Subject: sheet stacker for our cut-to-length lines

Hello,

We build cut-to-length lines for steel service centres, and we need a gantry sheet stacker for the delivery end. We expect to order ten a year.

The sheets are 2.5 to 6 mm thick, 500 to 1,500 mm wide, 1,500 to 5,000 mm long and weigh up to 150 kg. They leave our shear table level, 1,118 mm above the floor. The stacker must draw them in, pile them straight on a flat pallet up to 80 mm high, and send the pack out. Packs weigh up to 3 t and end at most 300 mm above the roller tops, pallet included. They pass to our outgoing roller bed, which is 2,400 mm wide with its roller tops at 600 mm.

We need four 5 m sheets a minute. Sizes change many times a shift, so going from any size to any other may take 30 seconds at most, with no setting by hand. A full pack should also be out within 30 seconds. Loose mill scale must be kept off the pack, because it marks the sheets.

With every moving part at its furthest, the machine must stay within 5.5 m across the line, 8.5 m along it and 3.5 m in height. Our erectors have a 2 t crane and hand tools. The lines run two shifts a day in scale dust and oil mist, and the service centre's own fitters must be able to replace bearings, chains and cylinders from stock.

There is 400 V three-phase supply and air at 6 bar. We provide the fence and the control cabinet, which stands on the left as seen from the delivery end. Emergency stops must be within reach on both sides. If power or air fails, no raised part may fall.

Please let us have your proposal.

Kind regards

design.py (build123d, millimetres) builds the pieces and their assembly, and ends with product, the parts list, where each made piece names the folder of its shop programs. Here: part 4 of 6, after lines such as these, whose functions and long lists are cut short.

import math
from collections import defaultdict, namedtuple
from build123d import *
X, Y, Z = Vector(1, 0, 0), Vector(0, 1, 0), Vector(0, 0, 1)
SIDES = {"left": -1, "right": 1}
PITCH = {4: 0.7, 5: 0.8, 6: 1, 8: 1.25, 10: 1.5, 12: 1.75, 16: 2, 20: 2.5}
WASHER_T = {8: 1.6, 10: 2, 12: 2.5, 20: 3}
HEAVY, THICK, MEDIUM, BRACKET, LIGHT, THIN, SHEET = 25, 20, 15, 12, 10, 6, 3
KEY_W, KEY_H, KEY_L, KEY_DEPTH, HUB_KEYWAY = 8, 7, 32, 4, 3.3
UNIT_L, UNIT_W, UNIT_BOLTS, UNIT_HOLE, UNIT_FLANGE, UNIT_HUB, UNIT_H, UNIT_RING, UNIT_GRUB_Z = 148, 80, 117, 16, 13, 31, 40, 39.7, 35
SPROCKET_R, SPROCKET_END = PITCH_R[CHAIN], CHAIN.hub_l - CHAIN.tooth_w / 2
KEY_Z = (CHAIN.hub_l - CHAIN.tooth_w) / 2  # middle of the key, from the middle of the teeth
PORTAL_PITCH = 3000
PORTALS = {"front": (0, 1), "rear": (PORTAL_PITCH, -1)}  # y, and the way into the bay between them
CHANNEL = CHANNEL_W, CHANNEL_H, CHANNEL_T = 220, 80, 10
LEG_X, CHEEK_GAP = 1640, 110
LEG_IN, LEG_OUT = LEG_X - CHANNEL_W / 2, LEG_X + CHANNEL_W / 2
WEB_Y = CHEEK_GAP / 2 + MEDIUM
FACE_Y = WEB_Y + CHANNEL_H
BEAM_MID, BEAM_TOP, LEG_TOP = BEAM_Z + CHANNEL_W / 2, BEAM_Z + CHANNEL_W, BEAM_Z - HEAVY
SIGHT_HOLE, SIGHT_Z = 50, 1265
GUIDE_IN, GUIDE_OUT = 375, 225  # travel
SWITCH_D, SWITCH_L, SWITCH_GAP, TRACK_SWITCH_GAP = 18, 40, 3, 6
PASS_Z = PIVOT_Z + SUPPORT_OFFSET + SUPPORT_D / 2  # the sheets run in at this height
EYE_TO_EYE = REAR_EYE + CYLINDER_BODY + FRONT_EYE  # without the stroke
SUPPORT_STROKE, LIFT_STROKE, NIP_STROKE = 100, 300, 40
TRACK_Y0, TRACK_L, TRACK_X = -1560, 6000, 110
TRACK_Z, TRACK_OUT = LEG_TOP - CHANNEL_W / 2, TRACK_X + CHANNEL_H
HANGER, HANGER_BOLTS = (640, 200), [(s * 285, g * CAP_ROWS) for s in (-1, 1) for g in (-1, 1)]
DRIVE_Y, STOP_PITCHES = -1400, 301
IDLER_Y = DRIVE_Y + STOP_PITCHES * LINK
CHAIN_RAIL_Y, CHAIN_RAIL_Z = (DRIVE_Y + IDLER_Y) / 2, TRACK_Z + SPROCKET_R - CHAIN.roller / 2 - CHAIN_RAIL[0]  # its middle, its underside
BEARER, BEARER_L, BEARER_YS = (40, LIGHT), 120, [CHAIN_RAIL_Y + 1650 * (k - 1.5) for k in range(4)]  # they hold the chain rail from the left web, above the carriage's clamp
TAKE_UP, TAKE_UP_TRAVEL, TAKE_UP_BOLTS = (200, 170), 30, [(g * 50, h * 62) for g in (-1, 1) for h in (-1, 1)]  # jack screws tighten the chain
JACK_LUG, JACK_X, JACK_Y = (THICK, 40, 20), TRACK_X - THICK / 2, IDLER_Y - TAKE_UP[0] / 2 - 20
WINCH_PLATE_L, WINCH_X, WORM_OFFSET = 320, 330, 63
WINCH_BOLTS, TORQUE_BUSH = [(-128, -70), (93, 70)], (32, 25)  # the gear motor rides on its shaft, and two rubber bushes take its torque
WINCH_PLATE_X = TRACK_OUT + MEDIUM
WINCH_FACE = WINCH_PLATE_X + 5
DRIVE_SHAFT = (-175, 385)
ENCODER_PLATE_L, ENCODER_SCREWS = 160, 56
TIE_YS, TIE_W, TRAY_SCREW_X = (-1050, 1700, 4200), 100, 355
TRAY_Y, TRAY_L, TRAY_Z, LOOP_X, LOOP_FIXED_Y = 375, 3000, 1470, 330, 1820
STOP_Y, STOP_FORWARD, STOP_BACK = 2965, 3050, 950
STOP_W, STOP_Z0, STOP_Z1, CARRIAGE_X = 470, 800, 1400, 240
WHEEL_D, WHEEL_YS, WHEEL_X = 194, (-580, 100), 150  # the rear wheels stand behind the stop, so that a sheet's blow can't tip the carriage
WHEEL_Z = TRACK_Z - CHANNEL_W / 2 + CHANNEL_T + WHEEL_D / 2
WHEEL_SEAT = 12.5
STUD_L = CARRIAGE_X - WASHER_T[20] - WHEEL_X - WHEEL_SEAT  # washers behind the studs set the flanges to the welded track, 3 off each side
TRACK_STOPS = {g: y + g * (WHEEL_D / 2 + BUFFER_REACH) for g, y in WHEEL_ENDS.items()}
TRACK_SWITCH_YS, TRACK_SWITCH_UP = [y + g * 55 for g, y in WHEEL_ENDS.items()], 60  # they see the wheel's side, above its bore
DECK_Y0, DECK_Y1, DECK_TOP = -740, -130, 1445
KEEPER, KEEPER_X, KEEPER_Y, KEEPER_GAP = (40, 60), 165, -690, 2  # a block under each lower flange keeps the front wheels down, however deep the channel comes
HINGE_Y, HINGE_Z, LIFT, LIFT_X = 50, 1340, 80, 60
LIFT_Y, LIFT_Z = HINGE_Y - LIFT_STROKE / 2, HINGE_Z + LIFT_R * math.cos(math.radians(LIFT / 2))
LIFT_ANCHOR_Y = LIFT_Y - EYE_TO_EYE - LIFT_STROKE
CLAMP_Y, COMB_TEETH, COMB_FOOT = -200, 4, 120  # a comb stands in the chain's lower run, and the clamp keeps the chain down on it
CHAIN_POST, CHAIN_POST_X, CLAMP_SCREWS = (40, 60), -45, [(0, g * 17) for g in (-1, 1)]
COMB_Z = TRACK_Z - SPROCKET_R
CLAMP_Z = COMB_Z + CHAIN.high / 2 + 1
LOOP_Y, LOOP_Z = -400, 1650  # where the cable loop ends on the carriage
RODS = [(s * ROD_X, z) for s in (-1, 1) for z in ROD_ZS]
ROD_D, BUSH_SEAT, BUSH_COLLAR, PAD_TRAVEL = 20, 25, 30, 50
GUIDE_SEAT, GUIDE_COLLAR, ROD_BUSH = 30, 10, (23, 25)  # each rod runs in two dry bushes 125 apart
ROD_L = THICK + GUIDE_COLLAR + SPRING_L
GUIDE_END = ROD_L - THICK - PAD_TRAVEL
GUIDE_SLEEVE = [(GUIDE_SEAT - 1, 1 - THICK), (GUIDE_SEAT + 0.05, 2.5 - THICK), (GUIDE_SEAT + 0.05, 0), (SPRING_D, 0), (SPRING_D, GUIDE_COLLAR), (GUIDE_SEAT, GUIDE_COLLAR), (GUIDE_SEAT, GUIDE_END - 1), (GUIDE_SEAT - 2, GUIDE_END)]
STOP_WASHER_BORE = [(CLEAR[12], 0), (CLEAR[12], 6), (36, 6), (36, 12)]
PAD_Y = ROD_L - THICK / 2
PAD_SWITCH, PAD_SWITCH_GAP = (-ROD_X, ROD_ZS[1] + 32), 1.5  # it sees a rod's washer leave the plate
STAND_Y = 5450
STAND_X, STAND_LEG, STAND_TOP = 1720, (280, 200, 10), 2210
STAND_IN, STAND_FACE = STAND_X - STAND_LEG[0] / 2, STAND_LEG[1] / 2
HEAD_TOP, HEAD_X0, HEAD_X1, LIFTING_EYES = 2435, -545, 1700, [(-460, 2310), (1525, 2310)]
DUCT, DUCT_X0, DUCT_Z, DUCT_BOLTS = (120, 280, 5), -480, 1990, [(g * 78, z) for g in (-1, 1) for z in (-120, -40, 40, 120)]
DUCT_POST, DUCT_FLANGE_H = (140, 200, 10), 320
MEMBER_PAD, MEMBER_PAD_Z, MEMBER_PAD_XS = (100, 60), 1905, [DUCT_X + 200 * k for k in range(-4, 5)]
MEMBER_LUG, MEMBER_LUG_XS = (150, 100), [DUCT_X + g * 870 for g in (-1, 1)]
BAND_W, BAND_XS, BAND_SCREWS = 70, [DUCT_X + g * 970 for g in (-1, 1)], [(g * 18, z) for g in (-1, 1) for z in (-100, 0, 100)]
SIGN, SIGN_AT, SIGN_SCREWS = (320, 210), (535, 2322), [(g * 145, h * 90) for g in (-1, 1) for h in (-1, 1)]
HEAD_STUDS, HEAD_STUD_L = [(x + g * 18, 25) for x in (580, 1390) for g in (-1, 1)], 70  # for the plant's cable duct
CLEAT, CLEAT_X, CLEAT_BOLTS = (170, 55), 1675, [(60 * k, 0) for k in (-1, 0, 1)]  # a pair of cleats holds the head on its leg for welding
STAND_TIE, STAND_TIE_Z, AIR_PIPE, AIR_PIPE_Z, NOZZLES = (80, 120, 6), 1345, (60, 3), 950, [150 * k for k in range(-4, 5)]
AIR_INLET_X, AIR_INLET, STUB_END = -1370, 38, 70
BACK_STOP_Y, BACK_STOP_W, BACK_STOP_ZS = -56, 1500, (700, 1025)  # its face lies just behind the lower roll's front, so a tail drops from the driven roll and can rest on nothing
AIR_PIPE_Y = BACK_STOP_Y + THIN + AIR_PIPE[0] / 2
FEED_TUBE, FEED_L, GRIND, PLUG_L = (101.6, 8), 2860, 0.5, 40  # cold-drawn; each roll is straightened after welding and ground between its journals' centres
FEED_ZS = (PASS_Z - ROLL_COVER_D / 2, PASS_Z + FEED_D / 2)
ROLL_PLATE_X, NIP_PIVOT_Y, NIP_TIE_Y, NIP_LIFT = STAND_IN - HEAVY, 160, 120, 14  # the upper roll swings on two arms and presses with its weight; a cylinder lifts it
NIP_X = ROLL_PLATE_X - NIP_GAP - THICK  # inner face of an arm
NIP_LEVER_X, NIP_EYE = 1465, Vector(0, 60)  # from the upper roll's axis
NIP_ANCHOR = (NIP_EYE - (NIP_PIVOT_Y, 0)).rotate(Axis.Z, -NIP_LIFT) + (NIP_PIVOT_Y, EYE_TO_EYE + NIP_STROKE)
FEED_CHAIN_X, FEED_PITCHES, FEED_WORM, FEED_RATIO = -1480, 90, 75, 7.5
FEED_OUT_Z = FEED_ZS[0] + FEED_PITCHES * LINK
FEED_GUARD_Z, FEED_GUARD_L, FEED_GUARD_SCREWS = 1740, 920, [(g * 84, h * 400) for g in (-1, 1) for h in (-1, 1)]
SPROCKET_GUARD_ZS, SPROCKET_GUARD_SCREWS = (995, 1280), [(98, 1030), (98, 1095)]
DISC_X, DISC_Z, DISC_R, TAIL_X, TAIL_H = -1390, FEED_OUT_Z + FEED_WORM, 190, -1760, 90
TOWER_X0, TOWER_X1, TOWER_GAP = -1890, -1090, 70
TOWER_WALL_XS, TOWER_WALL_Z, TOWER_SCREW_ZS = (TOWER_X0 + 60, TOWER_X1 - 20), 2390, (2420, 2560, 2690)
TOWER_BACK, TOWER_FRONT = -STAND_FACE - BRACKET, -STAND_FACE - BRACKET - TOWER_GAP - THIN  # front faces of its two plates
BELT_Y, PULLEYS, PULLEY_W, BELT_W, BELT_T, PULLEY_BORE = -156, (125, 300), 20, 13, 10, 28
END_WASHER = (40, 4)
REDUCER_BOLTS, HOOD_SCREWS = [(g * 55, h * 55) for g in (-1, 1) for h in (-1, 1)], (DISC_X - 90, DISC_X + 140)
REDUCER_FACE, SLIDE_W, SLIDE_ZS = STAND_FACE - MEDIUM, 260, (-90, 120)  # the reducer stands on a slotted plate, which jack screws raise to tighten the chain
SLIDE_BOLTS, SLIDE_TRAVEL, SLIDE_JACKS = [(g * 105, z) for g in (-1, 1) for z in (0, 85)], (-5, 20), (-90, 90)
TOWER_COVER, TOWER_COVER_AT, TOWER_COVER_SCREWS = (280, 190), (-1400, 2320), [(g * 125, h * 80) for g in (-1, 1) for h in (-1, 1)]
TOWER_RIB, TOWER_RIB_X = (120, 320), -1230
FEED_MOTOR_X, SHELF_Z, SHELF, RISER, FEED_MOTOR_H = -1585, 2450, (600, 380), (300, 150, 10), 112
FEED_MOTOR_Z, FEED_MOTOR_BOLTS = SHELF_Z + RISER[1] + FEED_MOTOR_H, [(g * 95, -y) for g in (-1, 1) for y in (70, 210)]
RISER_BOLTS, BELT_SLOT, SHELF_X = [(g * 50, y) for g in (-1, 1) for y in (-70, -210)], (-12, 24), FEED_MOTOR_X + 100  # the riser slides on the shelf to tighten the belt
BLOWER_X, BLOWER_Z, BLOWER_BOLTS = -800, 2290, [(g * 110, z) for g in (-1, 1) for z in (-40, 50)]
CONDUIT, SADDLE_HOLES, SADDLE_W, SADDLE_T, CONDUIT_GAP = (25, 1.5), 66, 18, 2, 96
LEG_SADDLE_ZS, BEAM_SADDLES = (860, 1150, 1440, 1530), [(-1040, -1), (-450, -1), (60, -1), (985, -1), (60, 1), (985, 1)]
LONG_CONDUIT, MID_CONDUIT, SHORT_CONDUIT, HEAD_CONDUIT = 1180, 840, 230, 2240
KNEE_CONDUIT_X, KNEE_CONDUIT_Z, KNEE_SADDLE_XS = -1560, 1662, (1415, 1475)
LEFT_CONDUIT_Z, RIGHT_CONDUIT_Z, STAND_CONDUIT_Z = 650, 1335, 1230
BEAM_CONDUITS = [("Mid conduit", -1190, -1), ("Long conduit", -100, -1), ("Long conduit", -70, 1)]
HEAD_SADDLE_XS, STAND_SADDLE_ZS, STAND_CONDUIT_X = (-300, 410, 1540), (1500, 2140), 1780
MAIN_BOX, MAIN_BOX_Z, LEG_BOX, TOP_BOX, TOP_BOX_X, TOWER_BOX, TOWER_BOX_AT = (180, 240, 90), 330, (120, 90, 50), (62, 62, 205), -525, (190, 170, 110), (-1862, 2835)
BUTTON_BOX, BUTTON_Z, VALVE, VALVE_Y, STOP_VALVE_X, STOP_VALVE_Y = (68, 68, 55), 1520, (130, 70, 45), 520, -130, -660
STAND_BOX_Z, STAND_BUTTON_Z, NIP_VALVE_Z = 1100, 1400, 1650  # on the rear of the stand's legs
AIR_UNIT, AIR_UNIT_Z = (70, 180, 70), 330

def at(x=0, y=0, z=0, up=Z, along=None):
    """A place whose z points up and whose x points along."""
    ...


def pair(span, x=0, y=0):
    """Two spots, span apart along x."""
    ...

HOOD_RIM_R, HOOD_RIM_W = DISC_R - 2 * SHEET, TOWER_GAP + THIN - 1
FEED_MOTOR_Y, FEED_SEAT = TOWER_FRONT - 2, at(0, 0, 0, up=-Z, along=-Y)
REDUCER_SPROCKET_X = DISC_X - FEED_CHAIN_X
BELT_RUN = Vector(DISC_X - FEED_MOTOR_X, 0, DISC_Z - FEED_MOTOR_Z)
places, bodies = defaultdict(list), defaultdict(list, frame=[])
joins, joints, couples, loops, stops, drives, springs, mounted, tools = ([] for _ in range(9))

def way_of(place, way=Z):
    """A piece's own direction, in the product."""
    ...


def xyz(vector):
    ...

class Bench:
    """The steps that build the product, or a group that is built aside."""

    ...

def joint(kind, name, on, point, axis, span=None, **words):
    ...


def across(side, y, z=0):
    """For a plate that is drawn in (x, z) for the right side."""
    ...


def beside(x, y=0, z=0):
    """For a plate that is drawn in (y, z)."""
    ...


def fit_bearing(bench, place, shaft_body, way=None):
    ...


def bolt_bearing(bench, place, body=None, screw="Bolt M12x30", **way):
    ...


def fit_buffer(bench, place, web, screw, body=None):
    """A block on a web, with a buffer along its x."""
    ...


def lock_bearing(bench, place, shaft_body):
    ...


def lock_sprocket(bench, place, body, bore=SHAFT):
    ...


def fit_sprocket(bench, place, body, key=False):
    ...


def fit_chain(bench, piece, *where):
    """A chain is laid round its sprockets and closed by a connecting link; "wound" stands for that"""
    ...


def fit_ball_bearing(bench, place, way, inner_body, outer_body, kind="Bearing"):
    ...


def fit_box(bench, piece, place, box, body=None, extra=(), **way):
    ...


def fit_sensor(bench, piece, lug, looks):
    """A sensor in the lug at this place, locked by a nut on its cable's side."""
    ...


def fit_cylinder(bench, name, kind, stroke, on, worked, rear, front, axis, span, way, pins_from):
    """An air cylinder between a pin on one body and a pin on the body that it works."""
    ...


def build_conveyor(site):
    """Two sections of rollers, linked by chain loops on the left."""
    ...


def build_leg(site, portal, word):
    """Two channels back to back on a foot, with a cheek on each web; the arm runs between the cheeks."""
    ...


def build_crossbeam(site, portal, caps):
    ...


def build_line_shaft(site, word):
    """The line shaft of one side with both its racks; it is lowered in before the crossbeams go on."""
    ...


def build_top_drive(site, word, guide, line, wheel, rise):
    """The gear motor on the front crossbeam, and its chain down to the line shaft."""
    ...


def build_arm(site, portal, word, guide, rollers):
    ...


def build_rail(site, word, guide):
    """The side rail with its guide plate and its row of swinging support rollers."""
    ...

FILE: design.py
def build_carriage():
    """The carriage on four flanged wheels, the stop that hangs from it, and the sprung pad."""
    joint("slide", "end stop", "frame", (0, STOP_Y, TRACK_Z), Y, [-STOP_FORWARD, STOP_BACK])
    hinge = Vector(0, STOP_Y + HINGE_Y, HINGE_Z)
    joint("hinge", "stop lift", "end stop", hinge, -X, [0, LIFT])
    joint("slide", "pad", "stop lift", (0, STOP_Y, PASS_Z), -Y, [0, PAD_TRAVEL], holds_by="load")
    carriage = Bench("carriage", "end stop")
    deck = carriage.put("Carriage deck", at(0, STOP_Y, DECK_TOP - MEDIUM / 2))
    sides = [carriage.put("Carriage side", beside(s * (CARRIAGE_X + MEDIUM / 2), STOP_Y), X * s, weld=[deck]) for s in SIDES.values()]
    rear, front = Vector(LIFT_X, STOP_Y + LIFT_ANCHOR_Y, LIFT_Z), Vector(LIFT_X, STOP_Y + LIFT_Y, LIFT_Z)
    carriage.put("Anchor eye", at(*rear, up=X), Z, weld=[carriage.put("Lift anchor", beside(LIFT_X, STOP_Y), Z, weld=[deck])])
    comb = carriage.put("Chain comb", beside(0, STOP_Y + CLAMP_Y, COMB_Z), Z, weld=[deck])
    carriage.put("Chain post", at(CHAIN_POST_X, STOP_Y + CLAMP_Y, CLAMP_Z), weld=[deck])
    for s in SIDES.values():
        carriage.put("Keeper block", at(s * KEEPER_X, STOP_Y + KEEPER_Y, DECK_TOP), weld=[deck])
    carriage.put("Carriage shelf", at(0, STOP_Y + LOOP_Y, LOOP_Z + LIGHT / 2), X, weld=sides[1:])
    wheels = {}
    for word, s in SIDES.items():
        for end, y in zip(("front", "rear"), WHEEL_YS):
            place = at(s * WHEEL_X, STOP_Y + y, WHEEL_Z, up=X * s)
            name = joint("hinge", f"{end} {word} wheel", "end stop", place.position, X)
            wheel = Bench(f"{name} unit", "end stop")
            wheels[end, s] = name, wheel.put("Carriage wheel", place, body=name)
            inner, outer = fit_ball_bearing(wheel, place * Pos(0, 0, WHEEL_SEAT), X * s, None, name)
            joins.append([outer, wheels[end, s][1], "press"])
            wheel.put("Wheel stud", place * Pos(0, 0, WHEEL_SEAT + STUD_L), press=[inner])
            wheel.put("Washer M20", place * Pos(0, 0, WHEEL_SEAT + STUD_L))
            carriage.add(wheel, path=[[-s * 45, 0, 0], [0, 0, 300]])
            carriage.put("Nut M20", place * Pos(0, 0, CARRIAGE_X + MEDIUM - WHEEL_X))

    stop = Bench("stop", "stop lift")
    plate = stop.put("Stop plate", across(1, STOP_Y))
    stop.put("Lift lever", beside(LIFT_X, STOP_Y), Z, weld=[plate])
    ear_x = CARRIAGE_X - BUSH_COLLAR - 0.5
    ears = [stop.put("Stop ear", beside(s * (ear_x - THICK / 2), STOP_Y), Y, weld=[plate]) for s in SIDES.values()]
    for s, ear in zip(SIDES.values(), ears):
        stop.put("Stop bush", at(*(hinge + X * (s * ear_x)), up=X * s), press=[ear])
    stop.put("Stop axle", at(*hinge, up=X), travel=500, body="end stop")
    back = at(0, STOP_Y + THICK / 2, 0, up=Y, along=-X)  # the plate's rear face
    switch = back * Pos(-PAD_SWITCH[0], PAD_SWITCH[1], 0)
    stop.put("Pad switch", switch * Pos(0, 0, SWITCH_L + PAD_SWITCH_GAP - THICK))
    stop.put("Pad switch nut", switch)
    for n, spot in enumerate(back * Pos(x, z, 0) for x, z in RODS):
        guide, plunger = Bench(f"rod guide {n + 1}", "stop lift"), Bench(f"rod unit {n + 1}", "pad")
        sleeve = guide.put("Guide sleeve", spot)
        for z, way in ((GUIDE_SLEEVE[0][1], -Y), (GUIDE_END - ROD_BUSH[1], Y)):
            guide.put("Rod bush", spot * Pos(0, 0, z), way, press=[sleeve])
        stop.add(guide, Y, 60)
        joins.append([sleeve, plate, "press"])
        head = spot * at(0, 0, -THICK, up=-Z)
        plunger.put("Stop rod", spot * Pos(0, 0, -THICK))
        washer = plunger.put("Stop washer", head)
        plunger.put("Cap screw M12x25", head * Pos(0, 0, STOP_WASHER_BORE[1][1]))
        stop.add(plunger, -Y, 250)
        seat, end = spot * Pos(0, 0, GUIDE_COLLAR), spot * Pos(0, 0, ROD_L - THICK)
        springs.append({"copy": stop.put("Stop spring", seat, travel=200), "from": ["stop lift", xyz(seat.position)], "to": ["pad", xyz(end.position)]})
    stop.step([("Damper", back * Pos(0, PASS_Z, 0), None), ("Damper rod", back * Pos(0, PASS_Z, 0), "pad")])
    pad = Bench("pad unit", "pad")
    pad_plate = pad.put("Pad plate", across(1, STOP_Y + PAD_Y + MEDIUM / 2))
    joins.append([pad.put("Pad face", across(1, STOP_Y + PAD_Y + 1.5 * MEDIUM), Y), pad_plate, "glue"])
    stop.add(pad, Y, 100)
    stop.screws("Bolt M12x35", back, RODS, ROD_L - THICK + MEDIUM, "pad")
    stop.screws("Nut M8", back, [(0, PASS_Z)], ROD_L - THICK + MEDIUM, "pad")
    stops.extend([{"joint": "pad", "at": 0, "between": [washer, plate]}, {"joint": "pad", "at": PAD_TRAVEL, "between": [pad_plate, sleeve]}])
    carriage.add(stop, Y, 400)
    for s in SIDES.values():
        carriage.put("Bolt M10x35", at(*(hinge + X * (s * (CARRIAGE_X + MEDIUM))), up=X * s))
    cylinder = fit_cylinder(carriage, "lift", "Lift", LIFT_STROKE, "end stop", "stop lift", rear, front, -X, [0, LIFT_STROKE], Z, -X)
    drives.append({"joint": "stop lift", "by": cylinder, "rated": 330, "peak": 435, "speed": 60, "brake": True})
    fit_box(carriage, "Valve", at(STOP_VALVE_X, STOP_Y + STOP_VALVE_Y, DECK_TOP - MEDIUM, up=-Z), VALVE)
    fit_saddle(carriage, at(LOOP_X, STOP_Y + LOOP_Y, LOOP_Z, up=-Z))
    return carriage, wheels, comb


def fit_idler(track, channels):
    """The rear sprocket turns between two slotted plates, which jack screws push back."""
    place = beside(0, IDLER_Y, TRACK_Z)
    name, idler = joint("hinge", "stop idler", "frame", place.position, X), Bench("idler unit")
    idler.put("Idler shaft", place, body=name)
    sprocket = fit_sprocket(idler, place, name, key=True)
    for s in SIDES.values():
        seat = at(s * (TRACK_X - MEDIUM), IDLER_Y, TRACK_Z, up=X * -s, along=Y * -s)
        fit_bearing(idler, seat, name, X * s)
        idler.put("Take-up plate", beside(s * (TRACK_X - MEDIUM / 2), IDLER_Y, TRACK_Z), X * s)
        bolt_bearing(idler, seat, travel=35)
        lock_bearing(idler, seat, name)
        lug = at(s * JACK_X, JACK_Y - JACK_LUG[2] / 2, TRACK_Z, up=-Y)
        track.put("Jack lug", lug, X * -s, weld=[channels[s]])
    track.add(idler, Y, 400)
    for s in SIDES.values():
        track.screws("Bolt M12x40", at(s * (TRACK_X + CHANNEL_T), IDLER_Y, TRACK_Z, up=X * s), TAKE_UP_BOLTS)
        for piece, z in (("Washer M12", 0), ("Nut M12", WASHER_T[12])):
            for h in (-1, 1):
                track.screws(piece, at(s * (TRACK_X - MEDIUM), IDLER_Y, TRACK_Z, up=X * -s), [(u, v) for u, v in TAKE_UP_BOLTS if v * h > 0], z, travel=20)
        track.put("Bolt M8x65", at(s * JACK_X, IDLER_Y - TAKE_UP[0] / 2 - 65, TRACK_Z, up=-Y), travel=70)
    return sprocket


def build_track():
    """Two channels under the crossbeams, and the endless chain between them that draws the carriage."""
    track = Bench("track")
    hanger = track.put("Hanger plate", at(0, 0, LEG_TOP + HEAVY / 2))
    channels = {s: track.put(f"{word.title()} track channel", at(s * TRACK_X, 0, TRACK_Z, up=Y, along=Z * s), -Z, weld=[hanger]) for word, s in SIDES.items()}
    track.put("Hanger plate", at(0, PORTAL_PITCH, LEG_TOP + HEAVY / 2), weld=channels.values())
    for y in TIE_YS:
        track.put("Track tie", at(0, y, LEG_TOP + LIGHT / 2), weld=channels.values())
    track.put("Winch plate", beside(TRACK_OUT + MEDIUM / 2, DRIVE_Y, TRACK_Z), weld=[channels[1]])
    track.put("Encoder plate", beside(-TRACK_OUT - LIGHT / 2, DRIVE_Y, TRACK_Z), -X, weld=[channels[-1]])
    bearers = [track.put("Chain rail bearer", at(BEARER_L / 2 - TRACK_X, y, CHAIN_RAIL_Z - BEARER[1] / 2), -Z, 150, weld=[channels[-1]]) for y in BEARER_YS]
    track.put("Chain rail", beside(0, CHAIN_RAIL_Y, CHAIN_RAIL_Z), Y, TRACK_L, weld=bearers)
    carriage, wheels, comb = build_carriage()
    track.add(carriage, Y, 2400)
    couples.extend({"follows": name, "drive": "end stop", "between": [wheel, channels[s]], "friction": True} for (_, s), (name, wheel) in wheels.items())
    for g, which, end in ((-1, "front", -STOP_FORWARD), (1, "rear", STOP_BACK)):
        buffers = [fit_buffer(track, at(s * (TRACK_X + CHANNEL_T), TRACK_STOPS[g], TRACK_Z, up=X * s, along=Y * -g), CHANNEL_T, "Countersunk screw M10x25") for s in SIDES.values()]
        stops.append({"joint": "end stop", "at": end, "between": [wheels[which, 1][1], buffers[1]]})
    for piece, x in (("Proximity switch", SWITCH_L + TRACK_SWITCH_GAP - WHEEL_X), ("Switch nut", -TRACK_X)):
        track.step([(piece, at(x, y, TRACK_Z + TRACK_SWITCH_UP, up=X), None) for y in TRACK_SWITCH_YS])

    place = beside(0, DRIVE_Y, TRACK_Z)
    joint("hinge", "stop sprocket", "frame", place.position, X)
    seats = [at(s * TRACK_X, DRIVE_Y, TRACK_Z, up=X * -s, along=Y * -s) for s in SIDES.values()]
    for seat in seats:
        fit_bearing(track, seat, "stop sprocket", Z)
        track.screws("Bolt M12x40", seat * Rot(180, 0, 0), pair(UNIT_BOLTS), CHANNEL_T)
        bolt_bearing(track, seat, screw="Nut M12", travel=30)
    shaft = track.put("Drive shaft", place, -X, 650, "stop sprocket")
    sprockets = [track.put("Sprocket", place, Z, 200, "stop sprocket", aside={shaft: [-450, 0, 0]})]
    track.put("Key", place * Pos(0, 0, KEY_Z), Z, 150, "stop sprocket", aside={sprockets[0]: [-45, 0, 0]})
    lock_sprocket(track, place, "stop sprocket")
    for seat in seats:
        lock_bearing(track, seat, "stop sprocket")
    sprockets.append(fit_idler(track, channels))
    track.put("Key", place * Pos(0, 0, WINCH_X), Z, body="stop sprocket")
    winch = Bench("stop motor unit")
    gear_motor = winch.step([("Stop gear motor", place * Pos(0, 0, WINCH_FACE), None), ("Stop motor hub", place * Pos(0, 0, WINCH_FACE), "stop sprocket")])
    for spot in WINCH_BOLTS:
        winch.put("Torque bush", place * Pos(*spot, WINCH_PLATE_X), -X, press=gear_motor[:1])
    track.add(winch, X, 250)
    track.bolts("Bolt M12x40", place, WINCH_BOLTS, WINCH_PLATE_X + TORQUE_BUSH[1])
    track.put("Encoder magnet", at(DRIVE_SHAFT[0], DRIVE_Y, TRACK_Z, up=-X), body="stop sprocket")
    fit_box(track, "Encoder", at(-TRACK_OUT - LIGHT, DRIVE_Y, TRACK_Z, up=-X), (0, ENCODER_SCREWS))
    chain, = fit_chain(track, "Stop chain", place)
    seat = at(CHAIN_POST_X, STOP_Y + CLAMP_Y, CLAMP_Z + BRACKET / 2)
    track.put("Chain clamp", seat, body="end stop", path=[[0, 0, 20], [-30, 0, 0], [0, 0, 300]])
    track.screws("Cap screw M8x25", seat, CLAMP_SCREWS, BRACKET / 2, "end stop", 200)
    # The comb rides in the chain's lower run and is no wheel; the ratio is in degrees a millimetre
    couples.append({"follows": "stop sprocket", "drive": "end stop", "ratio": 180 / math.pi / SPROCKET_R, "between": [sprockets[0], comb], "belt": chain})
    couples.append({"follows": "stop idler", "drive": "stop sprocket", "between": sprockets[::-1], "belt": chain})
    # 1400 rpm / 30 gives 207 mm/s, and 1.5 kW gives 5.1 kN; the inverter holds the peak to 6 kN, which the keys bear.
    drives.append({"joint": "end stop", "by": gear_motor, "rated": 5100, "peak": 6000, "speed": 207, "brake": True})
    return track


def hang_track(site, track):
    site.add(track, path=[[0, 0, -20], [0, -6500, 0]])
    for y0, _ in PORTALS.values():
        site.screws("Bolt M16x50", at(0, y0, LEG_TOP, up=-Z), HANGER_BOLTS, travel=400)
    tray = Bench("tray")
    tray.put("Cable tray", across(1, TRAY_Y))
    fit_saddle(tray, at(LOOP_X, LOOP_FIXED_Y, TRAY_Z + SHEET), "Cap screw M6x12")
    tray.screws("Nut M6", at(LOOP_X, LOOP_FIXED_Y, TRAY_Z, up=-Z), pair(SADDLE_HOLES))
    site.add(tray, path=[[0, 0, -30], [200, 0, 0], [0, -3600, 0]])
    for y in TIE_YS[:2]:
        site.screws("Bolt M8x25", at(TRAY_SCREW_X, y, LEG_TOP + LIGHT, along=Y), pair(TIE_W / 2))
        site.screws("Nut M8", at(TRAY_SCREW_X, y, LEG_TOP - SHEET, up=-Z, along=Y), pair(TIE_W / 2), path=[[0, 0, -100], [0, 6000, 0]])


def fit_roll(bench, name, on, x, z):
    """A roll with its two bearings, whose feet lie at this x. It gives what grips the sheet and, if it is the lower one, its sprocket."""
    roll, is_driven = Bench(f"{name} unit", on), on == "frame"
    joint("hinge", name, on, (0, STAND_Y, z), -X)
    tread = tube = roll.put("Feed roll", at(0, STAND_Y, z, up=X), body=name)
    for s in SIDES.values():
        roll.put("Keyed journal" if is_driven and s < 0 else "Feed journal", at(s * FEED_L / 2, STAND_Y, z, up=X * s, along=Z), body=name, weld=[tube])
    if is_driven:
        tread = roll.put("Roll cover", at(0, STAND_Y, z, up=X), travel=2500, body=name)
        joins.append([tread, tube, "glue"])
    wheel = is_driven and fit_sprocket(roll, at(FEED_CHAIN_X, STAND_Y, z, up=-X, along=Z), name, key=True)
    seats = [at(s * x, STAND_Y, z, up=X * -s, along=Y * (s if is_driven else -s)) for s in SIDES.values()]
    for seat in seats:
        fit_bearing(roll, seat, name, -way_of(seat))
        lock_bearing(roll, seat, name)
    bench.add(roll, Y if is_driven else -Z, 400)
    for seat in seats:
        bolt_bearing(bench, seat, screw="Cap screw M12x30", path=[xyz(way_of(seat) * 35), [0, 0, 100 if is_driven else -100]])
    return tread, wheel


def fit_nip(site, cover):
    """The upper roll lies on the lower one's rubber with 700 N, which drives a sheet with 200 N oiled, against the 30 N that it takes.
    The cylinder lifts it 39 for each sheet's head, and whenever the machine is stopped; its check valve keeps the roll up if the air fails."""
    z = FEED_ZS[1]
    frame = Bench("nip frame", joint("hinge", "nip lift", "frame", (0, STAND_Y + NIP_PIVOT_Y, z), -X, [0, NIP_LIFT]))
    tie = frame.put("Nip tie", at(0, STAND_Y + NIP_TIE_Y, z, up=X))
    frame.put("Nip lever", beside(NIP_LEVER_X, STAND_Y, z), -Y, weld=[tie])
    for s in SIDES.values():
        frame.put("Nip arm", beside(s * (NIP_X + THICK / 2), STAND_Y, z), X * s, weld=[tie])
    tube, _ = fit_roll(frame, "nip roll", frame.body, NIP_X, z)
    site.add(frame, path=[[0, 0, 10], [0, 500, 0]])
    for s in SIDES.values():
        pivot = at(s * ROLL_PLATE_X, STAND_Y + NIP_PIVOT_Y, z, up=X * -s)
        site.put("Washer M20", pivot, Z, 80)
        site.put("Shoulder screw", pivot, path=[[-s * 50, 0, 0], [0, 80, 0]])
    rear, front = [Vector(NIP_LEVER_X, STAND_Y + spot.X, z + spot.Y) for spot in (NIP_ANCHOR, NIP_EYE)]
    shut = EYE_TO_EYE + NIP_STROKE - (front - rear).length
    cylinder = fit_cylinder(site, "nip", "Nip", NIP_STROKE, "frame", frame.body, rear, front, X, [shut, shut + NIP_STROKE], Y, X)
    stops.append({"joint": "nip lift", "at": 0, "between": [tube, cover]})
    couples.append({"follows": "nip roll", "drive": "feed roll", "between": [tube, cover], "friction": True})
    drives.append({"joint": "nip lift", "by": cylinder, "rated": 235, "peak": 315, "speed": 45, "brake": True})  # 1680 N on an arm of 140

def build_stand(site):
    """The infeed stand with its feed rolls, their drive under the hood, and the air jets that blow scale off the pack."""
    stand, here = Bench("infeed stand"), Pos(0, STAND_Y, 0)
    tie = stand.put("Stand tie", at(0, STAND_Y - STAND_FACE - STAND_TIE[0] / 2, STAND_TIE_Z, up=X))
    legs, caps, sides = [], [], []
    for word, s in SIDES.items():
        legs.append(stand.put(f"{word.title()} stand leg", at(s * STAND_X, STAND_Y, 0, along=X * s), Y, weld=[tie]))
        mounted.append(stand.put("Foot plate", at(s * STAND_X, STAND_Y, HEAVY / 2), -Z, weld=legs[-1:]))
        caps.append(stand.put("Stand cap", at(s * STAND_X, STAND_Y, STAND_TOP - THICK / 2), weld=legs[-1:]))
        sides.append(stand.put("Roll plate", beside(s * (STAND_IN - HEAVY / 2), STAND_Y), X * -s, weld=legs[-1:]))
    guard = at(-ROLL_PLATE_X, STAND_Y, 0, along=-Y)
    stand.put("Guard floor", guard * Pos(0, 0, SPROCKET_GUARD_ZS[0] + THIN / 2), X, weld=sides[:1])
    anchor = stand.put("Nip anchor", beside(NIP_LEVER_X, STAND_Y), Z, weld=[tie])
    stand.put("Anchor eye", beside(NIP_LEVER_X, STAND_Y + NIP_ANCHOR.X, FEED_ZS[1] + NIP_ANCHOR.Y), -Z, weld=[anchor])
    lugs = [at(0, STAND_Y - STAND_FACE - STAND_TIE[0] * (g < 0), STAND_TIE_Z, along=X * g) for g in (1, -1)]
    for lug in lugs:
        stand.put("Sensor lug", lug, way_of(lug, Y), weld=[tie])
    tube = stand.put("Air pipe", at(0, STAND_Y + AIR_PIPE_Y, AIR_PIPE_Z, up=X), -Y, 200, weld=legs)
    stand.put("Hose stub", at(AIR_INLET_X, STAND_Y + AIR_PIPE_Y, AIR_PIPE_Z, up=-Y), weld=[tube])
    stand.put("Back stop", across(1, STAND_Y + BACK_STOP_Y + THIN / 2), -Y, 200, weld=[tube])
    plates = [stand.put("Head plate", across(1, STAND_Y + g * (STAND_FACE - LIGHT / 2)), Z, weld=caps) for g in (-1, 1)]
    stand.put("Head strip", at(0, STAND_Y, HEAD_TOP + LIGHT / 2), weld=plates)
    cleat = at(CLEAT_X, STAND_Y - STAND_FACE - CLEAT[1] / 2, STAND_TOP)
    for g, other in ((-1, caps[1]), (1, plates[0])):
        stand.put("Head cleat", cleat * Pos(0, 0, g * HEAVY / 2), -Y, weld=[other])
    stand.screws("Bolt M16x80", cleat * Rot(180, 0, 0), CLEAT_BOLTS, HEAVY, travel=100)
    stand.screws("Nut M16", cleat, CLEAT_BOLTS, HEAVY)
    stand.put("Duct post", at(DUCT_X0 - DUCT_POST[0] / 2, STAND_Y, 0), -Z, weld=plates)
    back = stand.put("Tower back", across(1, STAND_Y + TOWER_BACK + BRACKET / 2), weld=plates[:1])
    for x in TOWER_WALL_XS:
        stand.put("Tower wall", beside(x, STAND_Y + TOWER_BACK - TOWER_GAP / 2), -Y, weld=[back])
    jacks = [at(DISC_X + u, STAND_Y - STAND_FACE + THICK / 2, DISC_Z + SLIDE_ZS[0], up=-Z, along=Y) for u in SLIDE_JACKS]
    for jack in jacks:
        stand.put("Jack lug", jack * Pos(0, 0, JACK_LUG[2]), Y, weld=[back])
    stand.screws(f"Bolt M12x{HEAD_STUD_L}", at(0, STAND_Y, HEAD_TOP, up=-Z), [(x, -y) for x, y in HEAD_STUDS], travel=300)
    stand.screws("Nut M12", at(0, STAND_Y, HEAD_TOP + LIGHT), HEAD_STUDS, travel=80)
    sign = at(SIGN_AT[0], STAND_Y - STAND_FACE - SHEET / 2, SIGN_AT[1], up=-Y)
    stand.put("Sign plate", sign)
    stand.screws("Cap screw M6x10", sign, SIGN_SCREWS, SHEET / 2)
    site.add(stand, Y, 1000)

    member = Bench("cross member unit")
    duct = member.put("Cross member", at(0, STAND_Y, DUCT_Z, up=X))
    for x, g in ((DUCT_X0, 1), (STAND_IN, -1)):
        member.put("Member flange", beside(x + g * MEDIUM / 2, STAND_Y, DUCT_Z), X * -g, weld=[duct])
    front = at(0, STAND_Y - DUCT[0] / 2, DUCT_Z, up=-Y)
    for x in MEMBER_PAD_XS:
        member.put("Member pad", front * Pos(x, MEMBER_PAD_Z - DUCT_Z, MEDIUM / 2), weld=[duct])
    for x in MEMBER_LUG_XS:
        member.put("Member lug", at(x, STAND_Y, DUCT_Z + (DUCT[1] + HEAVY) / 2), weld=[duct])
    site.add(member, Y, 300)
    for x, g in ((DUCT_X0, 1), (STAND_IN, -1)):
        for h in (-1, 1):
            site.screws("Bolt M10x25", at(x, STAND_Y, DUCT_Z, up=X * g), [(u, v) for u, v in DUCT_BOLTS if u * h > 0], MEDIUM, path=[[g * 40, 0, 0], [0, h * 150, 0]])
    for x in BAND_XS:
        site.put("Member band", front * Pos(x, 0, LIGHT / 2))
        site.screws("Cap screw M8x16", front * Pos(x, 0, LIGHT), BAND_SCREWS)

    cover, wheel = fit_roll(site, "feed roll", "frame", ROLL_PLATE_X, FEED_ZS[0])
    fit_nip(site, cover)

    worm, output, shaft = "feed worm", "feed worm wheel", "feed motor"
    worm_axis, wheel_axis = at(DISC_X, STAND_Y, DISC_Z, up=Y, along=-X), at(DISC_X, STAND_Y, FEED_OUT_Z, up=-X, along=Z)
    motor_axis = at(FEED_MOTOR_X, STAND_Y + FEED_MOTOR_Y, FEED_MOTOR_Z, up=Y, along=-X)
    for name, axis in ((worm, worm_axis), (output, wheel_axis), (shaft, motor_axis)):
        joint("hinge", name, "frame", axis.position, way_of(axis))
    unit, slide = Bench("reducer unit"), at(DISC_X, STAND_Y - STAND_FACE + MEDIUM / 2, DISC_Z, up=-Y)
    reducer = unit.step([("Reducer", at(DISC_X, STAND_Y, DISC_Z), None), ("Reducer worm", worm_axis, worm), ("Reducer wheel", wheel_axis, output)])
    unit.put("Reducer plate", slide, travel=100)
    unit.screws("Countersunk screw M10x30", slide, REDUCER_BOLTS, MEDIUM / 2)
    site.add(unit, Y, 300)
    site.bolts("Bolt M12x30", slide * Rot(0, 180, 0), SLIDE_BOLTS, MEDIUM / 2)
    site.step([("Bolt M8x65", jack * Pos(0, 0, 65), None) for jack in jacks], travel=70)
    seats = [at(x, STAND_Y + BELT_Y, z, up=Y, along=-X) for x, z in ((FEED_MOTOR_X, FEED_MOTOR_Z), (DISC_X, DISC_Z))]
    grub = at(0, PULLEY_BORE / 2 + KEY_H - KEY_DEPTH + 12, PULLEY_W, up=Y)
    large = site.put("Large pulley", seats[1], -Y, 200, worm)
    site.put("Set screw M6x12", seats[1] * grub, travel=200, body=worm)
    for piece, z in (("End washer", 0), ("Bolt M10x20", END_WASHER[1])):
        site.put(piece, seats[1] * at(0, 0, -PULLEY_W / 2 - z, up=-Z), body=worm)
    bracket = Bench("motor bracket")
    front = bracket.put("Tower front", across(1, STAND_Y + TOWER_FRONT + THIN / 2))
    shelf = bracket.put("Motor shelf", at(SHELF_X, STAND_Y + TOWER_FRONT - SHELF[1] / 2, SHELF_Z - MEDIUM / 2), -Y, weld=[front])
    for x, z, g in ((FEED_MOTOR_X + 250, SHELF_Z, 1), (FEED_MOTOR_X - 100, SHELF_Z - MEDIUM, -1)):
        bracket.put("Shelf gusset", at(x, STAND_Y + TOWER_FRONT, z, up=X * -g, along=-Y), -Y, 400, weld=[front, shelf])
    bracket.put("Tower rib", at(TOWER_RIB_X, STAND_Y + TOWER_FRONT, SHELF_Z, up=-X, along=-Y), -Y, 400, weld=[front, shelf])
    lid = at(TOWER_COVER_AT[0], STAND_Y + TOWER_FRONT - SHEET / 2, TOWER_COVER_AT[1], up=-Y)
    bracket.put("Tower cover", lid)
    bracket.screws("Cap screw M6x10", lid, TOWER_COVER_SCREWS, SHEET / 2)
    site.add(bracket, -Y, 300)
    site.screws("Bolt M10x25", at(0, STAND_Y + TOWER_FRONT, 0, up=-Y), [(x, z) for x in TOWER_WALL_XS for z in TOWER_SCREW_ZS])
    feed_motor = Bench("feed motor unit")
    feed_motor.put("Motor riser", at(FEED_MOTOR_X, STAND_Y + FEED_MOTOR_Y, SHELF_Z + RISER[1] / 2, up=-Y))
    gear_motor = feed_motor.step([("Feed motor", motor_axis, None), ("Feed motor shaft", motor_axis, shaft)], Z, 100)
    feed_motor.step([("Bolt M10x35", motor_axis * at(x, -FEED_MOTOR_H - RISER[2], z, up=-Y), None) for x, z in FEED_MOTOR_BOLTS])
    for g in (-1, 1):
        feed_motor.step([("Nut M10", motor_axis * at(x, MEDIUM - FEED_MOTOR_H, z, up=Y), None) for x, z in FEED_MOTOR_BOLTS if x * g > 0], path=[[0, 0, 12], [-g * 100, 0, 0]])
    small = feed_motor.put("Small pulley", seats[0], body=shaft)
    feed_motor.put("Set screw M6x12", seats[0] * grub, body=shaft)
    site.add(feed_motor, -Y, 400)
    site.bolts("Bolt M10x30", at(FEED_MOTOR_X, STAND_Y + FEED_MOTOR_Y, SHELF_Z - MEDIUM, up=-Z, along=-X), RISER_BOLTS)
    belt = site.put("Belt", at(*seats[0].position, up=Y, along=BELT_RUN.normalized()), in_place="wound")  # laid on slack, with the riser slid in
    driver = fit_sprocket(site, wheel_axis * Pos(0, 0, REDUCER_SPROCKET_X), output)
    chain, = fit_chain(site, "Feed chain", at(FEED_CHAIN_X, STAND_Y, FEED_ZS[0], up=X, along=Z))
    couples.append({"follows": output, "drive": "feed roll", "between": [driver, wheel], "belt": chain})
    couples.append({"follows": worm, "drive": output, "ratio": FEED_RATIO, "between": reducer[1:], "unit": True})
    couples.append({"follows": shaft, "drive": worm, "between": [small, large], "belt": belt})
    # 1440 rpm / 2.4 / 7.5 gives 0.48 m/s. The rolls slip on a dry sheet at about 30 N m, and the inverter is set to 60 against a jam. The ratings are what motor and gearing could give
    drives.append({"joint": "feed roll", "by": gear_motor, "rated": 400, "peak": 650, "speed": 480, "brake": True})
    wall = at(-STAND_IN, STAND_Y, FEED_GUARD_Z, up=Z, along=-Y)
    site.put("Feed guard", wall, X, 200)
    site.screws("Cap screw M6x12", beside(-STAND_IN, STAND_Y, FEED_GUARD_Z), FEED_GUARD_SCREWS, SHEET, travel=200)
    for half, g in (("Front", 1), ("Rear", -1)):
        site.put(f"{half} sprocket guard", guard, path=[[0, -150, 0]] if g > 0 else [[0, 16, 0], [0, 0, -320], [0, 200, 0]])
        site.screws("Cap screw M6x12", beside(-ROLL_PLATE_X, STAND_Y), [(-g * u, z) for u, z in SPROCKET_GUARD_SCREWS], SHEET, travel=200)
    hood, disc = Bench("hood"), at(DISC_X, STAND_Y + TOWER_FRONT, DISC_Z, up=-Y)
    face = hood.put("Hood face", disc * Pos(0, 0, SHEET / 2))
    for piece in ("Hood rim", "Hood tail"):
        hood.put(piece, disc * Pos(0, 0, -HOOD_RIM_W / 2), Y, weld=[face])
    site.add(hood, Z, 300)
    site.screws("Cap screw M6x10", disc, [(x - DISC_X, -15) for x in HOOD_SCREWS], SHEET)
    site.put("Blower", at(BLOWER_X, STAND_Y - STAND_FACE, BLOWER_Z), -Y, 300)
    site.screws("Bolt M10x20", at(BLOWER_X, STAND_Y - STAND_FACE, BLOWER_Z, up=-Y), BLOWER_BOLTS, LIGHT)
    fit_box(site, "Tower box", at(TOWER_BOX_AT[0], STAND_Y + TOWER_FRONT, TOWER_BOX_AT[1], up=-Y), TOWER_BOX)
    for piece, lug in zip(("Photocell", "Height sensor"), lugs):
        fit_sensor(site, piece, lug, -Z)
    rear = {s: at(s * STAND_X, STAND_Y + STAND_FACE, 0, up=Y, along=-X) for s in SIDES.values()}
    for face in rear.values():
        fit_box(site, "Stop button box", face * Pos(0, STAND_BUTTON_Z, 0), BUTTON_BOX, extra=["Stop button"])
    fit_box(site, "Leg box", rear[1] * Pos(0, STAND_BOX_Z, 0), LEG_BOX)
    fit_box(site, "Nip valve", rear[1] * Pos(0, NIP_VALVE_Z, 0), VALVE)


CONDUITS = {"Head conduit": HEAD_CONDUIT, "Long conduit": LONG_CONDUIT, "Mid conduit": MID_CONDUIT, "Short conduit": SHORT_CONDUIT}


def fit_saddle(bench, place, screw="Cap screw M6x10"):
    saddle = bench.put("Saddle", place, travel=120)
    bench.screws(screw, place, pair(SADDLE_HOLES), SADDLE_T)
    return saddle


def fit_conduit(bench, piece, start, run, out, saddles, **way):
    """A conduit that lies on a face from start along run, with saddles at these distances."""
    place, unit = at(*(start + out * (CONDUIT[0] / 2)), up=run), Bench(f"conduit {len(places['End bush']) // 2 + 1}")
    conduit = unit.put(piece, place)
    for end in (place * Rot(180, 0, 0), place * Pos(0, 0, CONDUITS[piece])):
        unit.put("End bush", end, press=[conduit])
    bench.add(unit, out, 120, **way)
    joins.extend([fit_saddle(bench, at(*(start + run * distance), up=out, along=run.cross(out))), conduit, "clamp"] for distance in saddles)


def fit_leg(leg, portal, s):
    """What is screwed to a leg before it is stood up."""
    web = WEB_Y + CHANNEL_T
    fit_box(leg, "Stop button box", at(s * LEG_X, PORTALS[portal][0] + web, BUTTON_Z, up=Y, along=-X), BUTTON_BOX, extra=["Stop button"])
    if (portal, s) == ("front", -1):
        for x, _ in pair(CONDUIT_GAP, -LEG_X):
            fit_conduit(leg, "Mid conduit", Vector(x, -web, LEFT_CONDUIT_Z), Z, -Y, [z - LEFT_CONDUIT_Z for z in LEG_SADDLE_ZS[:3]], path=[[0, -15, 0], [0, 0, 115], [0, -200, 0]])
        fit_conduit(leg, "Short conduit", Vector(KNEE_CONDUIT_X, -FACE_Y - LIGHT, KNEE_CONDUIT_Z), X, -Y, [-x - KNEE_CONDUIT_X for x in KNEE_SADDLE_XS])
        fit_box(leg, "Main terminal box", at(-LEG_X, -web, MAIN_BOX_Z, up=-Y), MAIN_BOX)
        fit_box(leg, "Power terminal box", at(-LEG_X, web, MAIN_BOX_Z, up=Y, along=-X), MAIN_BOX)
        fit_box(leg, "Air unit", at(-LEG_OUT, -WEB_Y - CHANNEL_H / 2, AIR_UNIT_Z, up=-X, along=-Y), AIR_UNIT)
    if (portal, s) == ("front", 1):
        for x, _ in pair(CONDUIT_GAP, LEG_X):
            fit_conduit(leg, "Short conduit", Vector(x, -web, RIGHT_CONDUIT_Z), Z, -Y, [z - RIGHT_CONDUIT_Z for z in LEG_SADDLE_ZS[2:]])
        fit_box(leg, "Leg box", at(LEG_X, -web, SIGHT_Z, up=-Y), LEG_BOX, path=[[0, -8, 0], [0, 0, -200], [0, -100, 0]])


def build_fittings(site):
    for piece, x, g in BEAM_CONDUITS:
        saddles = [u - x for u, v in BEAM_SADDLES if v == g and 0 < u - x < LONG_CONDUIT]
        fit_conduit(site, piece, Vector(x, -WEB_Y - CHANNEL_T, BEAM_MID + g * CONDUIT_GAP / 2), X, -Y, saddles)
    fit_box(site, "Top box", at(TOP_BOX_X, -WEB_Y - CHANNEL_H / 2, BEAM_TOP, along=Y), TOP_BOX)
    fit_conduit(site, "Head conduit", Vector(HEAD_X0, STAND_Y - 50, HEAD_TOP + LIGHT), X, Z, [x - HEAD_X0 for x in HEAD_SADDLE_XS])
    fit_conduit(site, "Long conduit", Vector(STAND_CONDUIT_X, STAND_Y - STAND_FACE, STAND_CONDUIT_Z), Z, -Y, [z - STAND_CONDUIT_Z for z in STAND_SADDLE_ZS])


def build_line():
    site = Bench("line")
    build_conveyor(site)
    legs = {(portal, word): build_leg(site, portal, word) for portal in PORTALS for word in SIDES}
    trains = {word: build_line_shaft(site, word) for word in SIDES}
    for portal in PORTALS:
        build_crossbeam(site, portal, [legs[portal, word][0] for word in SIDES])
    for word, s in SIDES.items():
        guide = trains[word][0]
        build_top_drive(site, word, *trains[word])
        buffers = [build_arm(site, portal, word, guide, legs[portal, word][1]) for portal in PORTALS][0]
        stops.extend({"joint": guide, "at": end, "between": [buffer, legs["front", word][2]]} for end, buffer in zip((-GUIDE_OUT, GUIDE_IN), buffers))
        build_rail(site, word, guide)
    hang_track(site, build_track())
    build_stand(site)
    build_fittings(site)
    return site.steps


def copies(piece, shape):
    return [place * shape for place in places[piece]]


# ---------------------------------------------------------------- the parts list

BLUE, ORANGE, MOTOR_BLUE = "#3a68a4 paint", "#d88f0c paint", "#2a4aa6 paint"
S235, S355, C45, DC01 = "mild steel S235", "structural steel S355", "steel C45", "steel DC01"
MADE = {
    (S235, BLUE): ["Foot plate", "Front leg channel", "Rear leg channel", "Front cheek", "Rear cheek", "Leg cap", "Knee side", "Knee roof", "Face plate", "Conduit plate", "Batten", "Lower shelf",
                   "Front beam channel", "Beam channel", "Beam end", "Beam pad", "Hanger pad", "Motor base", "Inner box plate", "Outer box plate", "Box spacer",
                   "Left track channel", "Right track channel", "Hanger plate", "Track tie", "Winch plate", "Encoder plate",
                   "Left stand leg", "Right stand leg", "Stand cap", "Head plate", "Head strip", "Duct post", "Stand tie", "Tower back", "Tower front", "Tower wall", "Motor riser",
                   "Take-up plate", "Jack lug", "Roll plate", "Nip arm", "Nip tie", "Nip lever", "Nip anchor", "Guard floor", "Reducer plate", "Head cleat", "Leg bar", "Sensor lug",
                   "Chain rail", "Chain rail bearer"],
    (S235, ORANGE): ["Arm channel", "Arm flange", "Arm end", "Rack bar", "Rack post", "Left rail", "Right rail", "Rail cap", "Upright", "Upright gusset", "Upper shelf", "Guide bracket",
                     "Support lever", "Support crank", "Support sleeve", "Carriage side", "Carriage deck", "Carriage shelf", "Lift anchor", "Chain comb", "Chain post", "Keeper block", "Stop plate", "Stop ear", "Lift lever",
                     "Bed end plate", "Cross member", "Member flange", "Member lug", "Member band", "Motor shelf", "Shelf gusset", "Tower rib"],
    (S235, "#3b3d42 paint"): ["Left bed channel", "Right bed channel", "Bed foot", "Bed leg", "Bed tie", "Bed drive plate", "Air pipe", "Line shaft", "Cylinder bracket", "Pad plate",
                              "Stop block", "Hose stub", "Back stop", "Bed rear plate", "Bed cap", "Axle cradle", "Anchor eye", "Member pad"],
    (DC01, "#3b3d42 paint"): ["Chain cover", "Guard plate", "Guard cover", "Guard rim", "Guard end", "Drive guard", "Drive guard face", "Drive guard back", "Chain pan", "Front chain pan"],
    (DC01, BLUE): ["Feed guard", "Front sprocket guard", "Rear sprocket guard", "Tower cover"],
    (DC01, "#d2d0c2 paint"): ["Sign plate"],
    (DC01, ORANGE): ["Hood face", "Hood rim", "Hood tail"],
    (S355, "steel"): ["Running strip", "Feed roll", "Feed journal", "Keyed journal"],
    (S355, "dark grey steel"): ["Roller tube", "Roller hub"],
    (S235, "zinc steel"): ["Head conduit", "Long conduit", "Mid conduit", "Short conduit", "Axle spacer", "Stop washer", "Chain clamp"],
    (C45, "zinc steel"): ["Lower roller pin", "Clevis pin", "Anchor pin", "Wheel stud", "Guide sleeve"],
    (C45, BLUE): ["Upper roller pin"],
    (C45, "steel"): ["Pinion shaft", "Rack", "Carriage wheel"],
    (C45, "bright steel"): ["Support shaft", "Drive shaft", "Idler shaft"],
    ("hardened shaft steel", "bright steel"): ["Roller axle", "Stop axle", "Stop rod"],  # tapped in the soft core only
    ("stainless steel 304", "stainless steel"): ["Guide plate"],
    ("galvanised steel DX51D", "zinc steel"): ["Cable tray"],
    ("phosphor bronze", "bronze"): ["Rack pad", "Stop bush"],
    ("spring steel", "blackened steel"): ["Stop spring"],
    ("rubber NBR", "black rubber"): ["Pad face", "Roll cover"],
}
STANDARDS = {"Bolt": "ISO4017", "Cap screw": "ISO4762", "Countersunk screw": "ISO10642", "Set screw": "ISO4026", "Nut": "ISO4032", "Washer": "ISO7089"}


def thread(d, start, end, male=False, pitch=None):
    return {"male": male, "d": d, "pitch": pitch or PITCH[d], "from": list(start), "to": list(end)}


def bought(name, material, finish, grams, *threads):
    return {"bought": name, "material": material, "finish": finish, "grams": grams, **({"threads": list(threads)} if threads else {})}
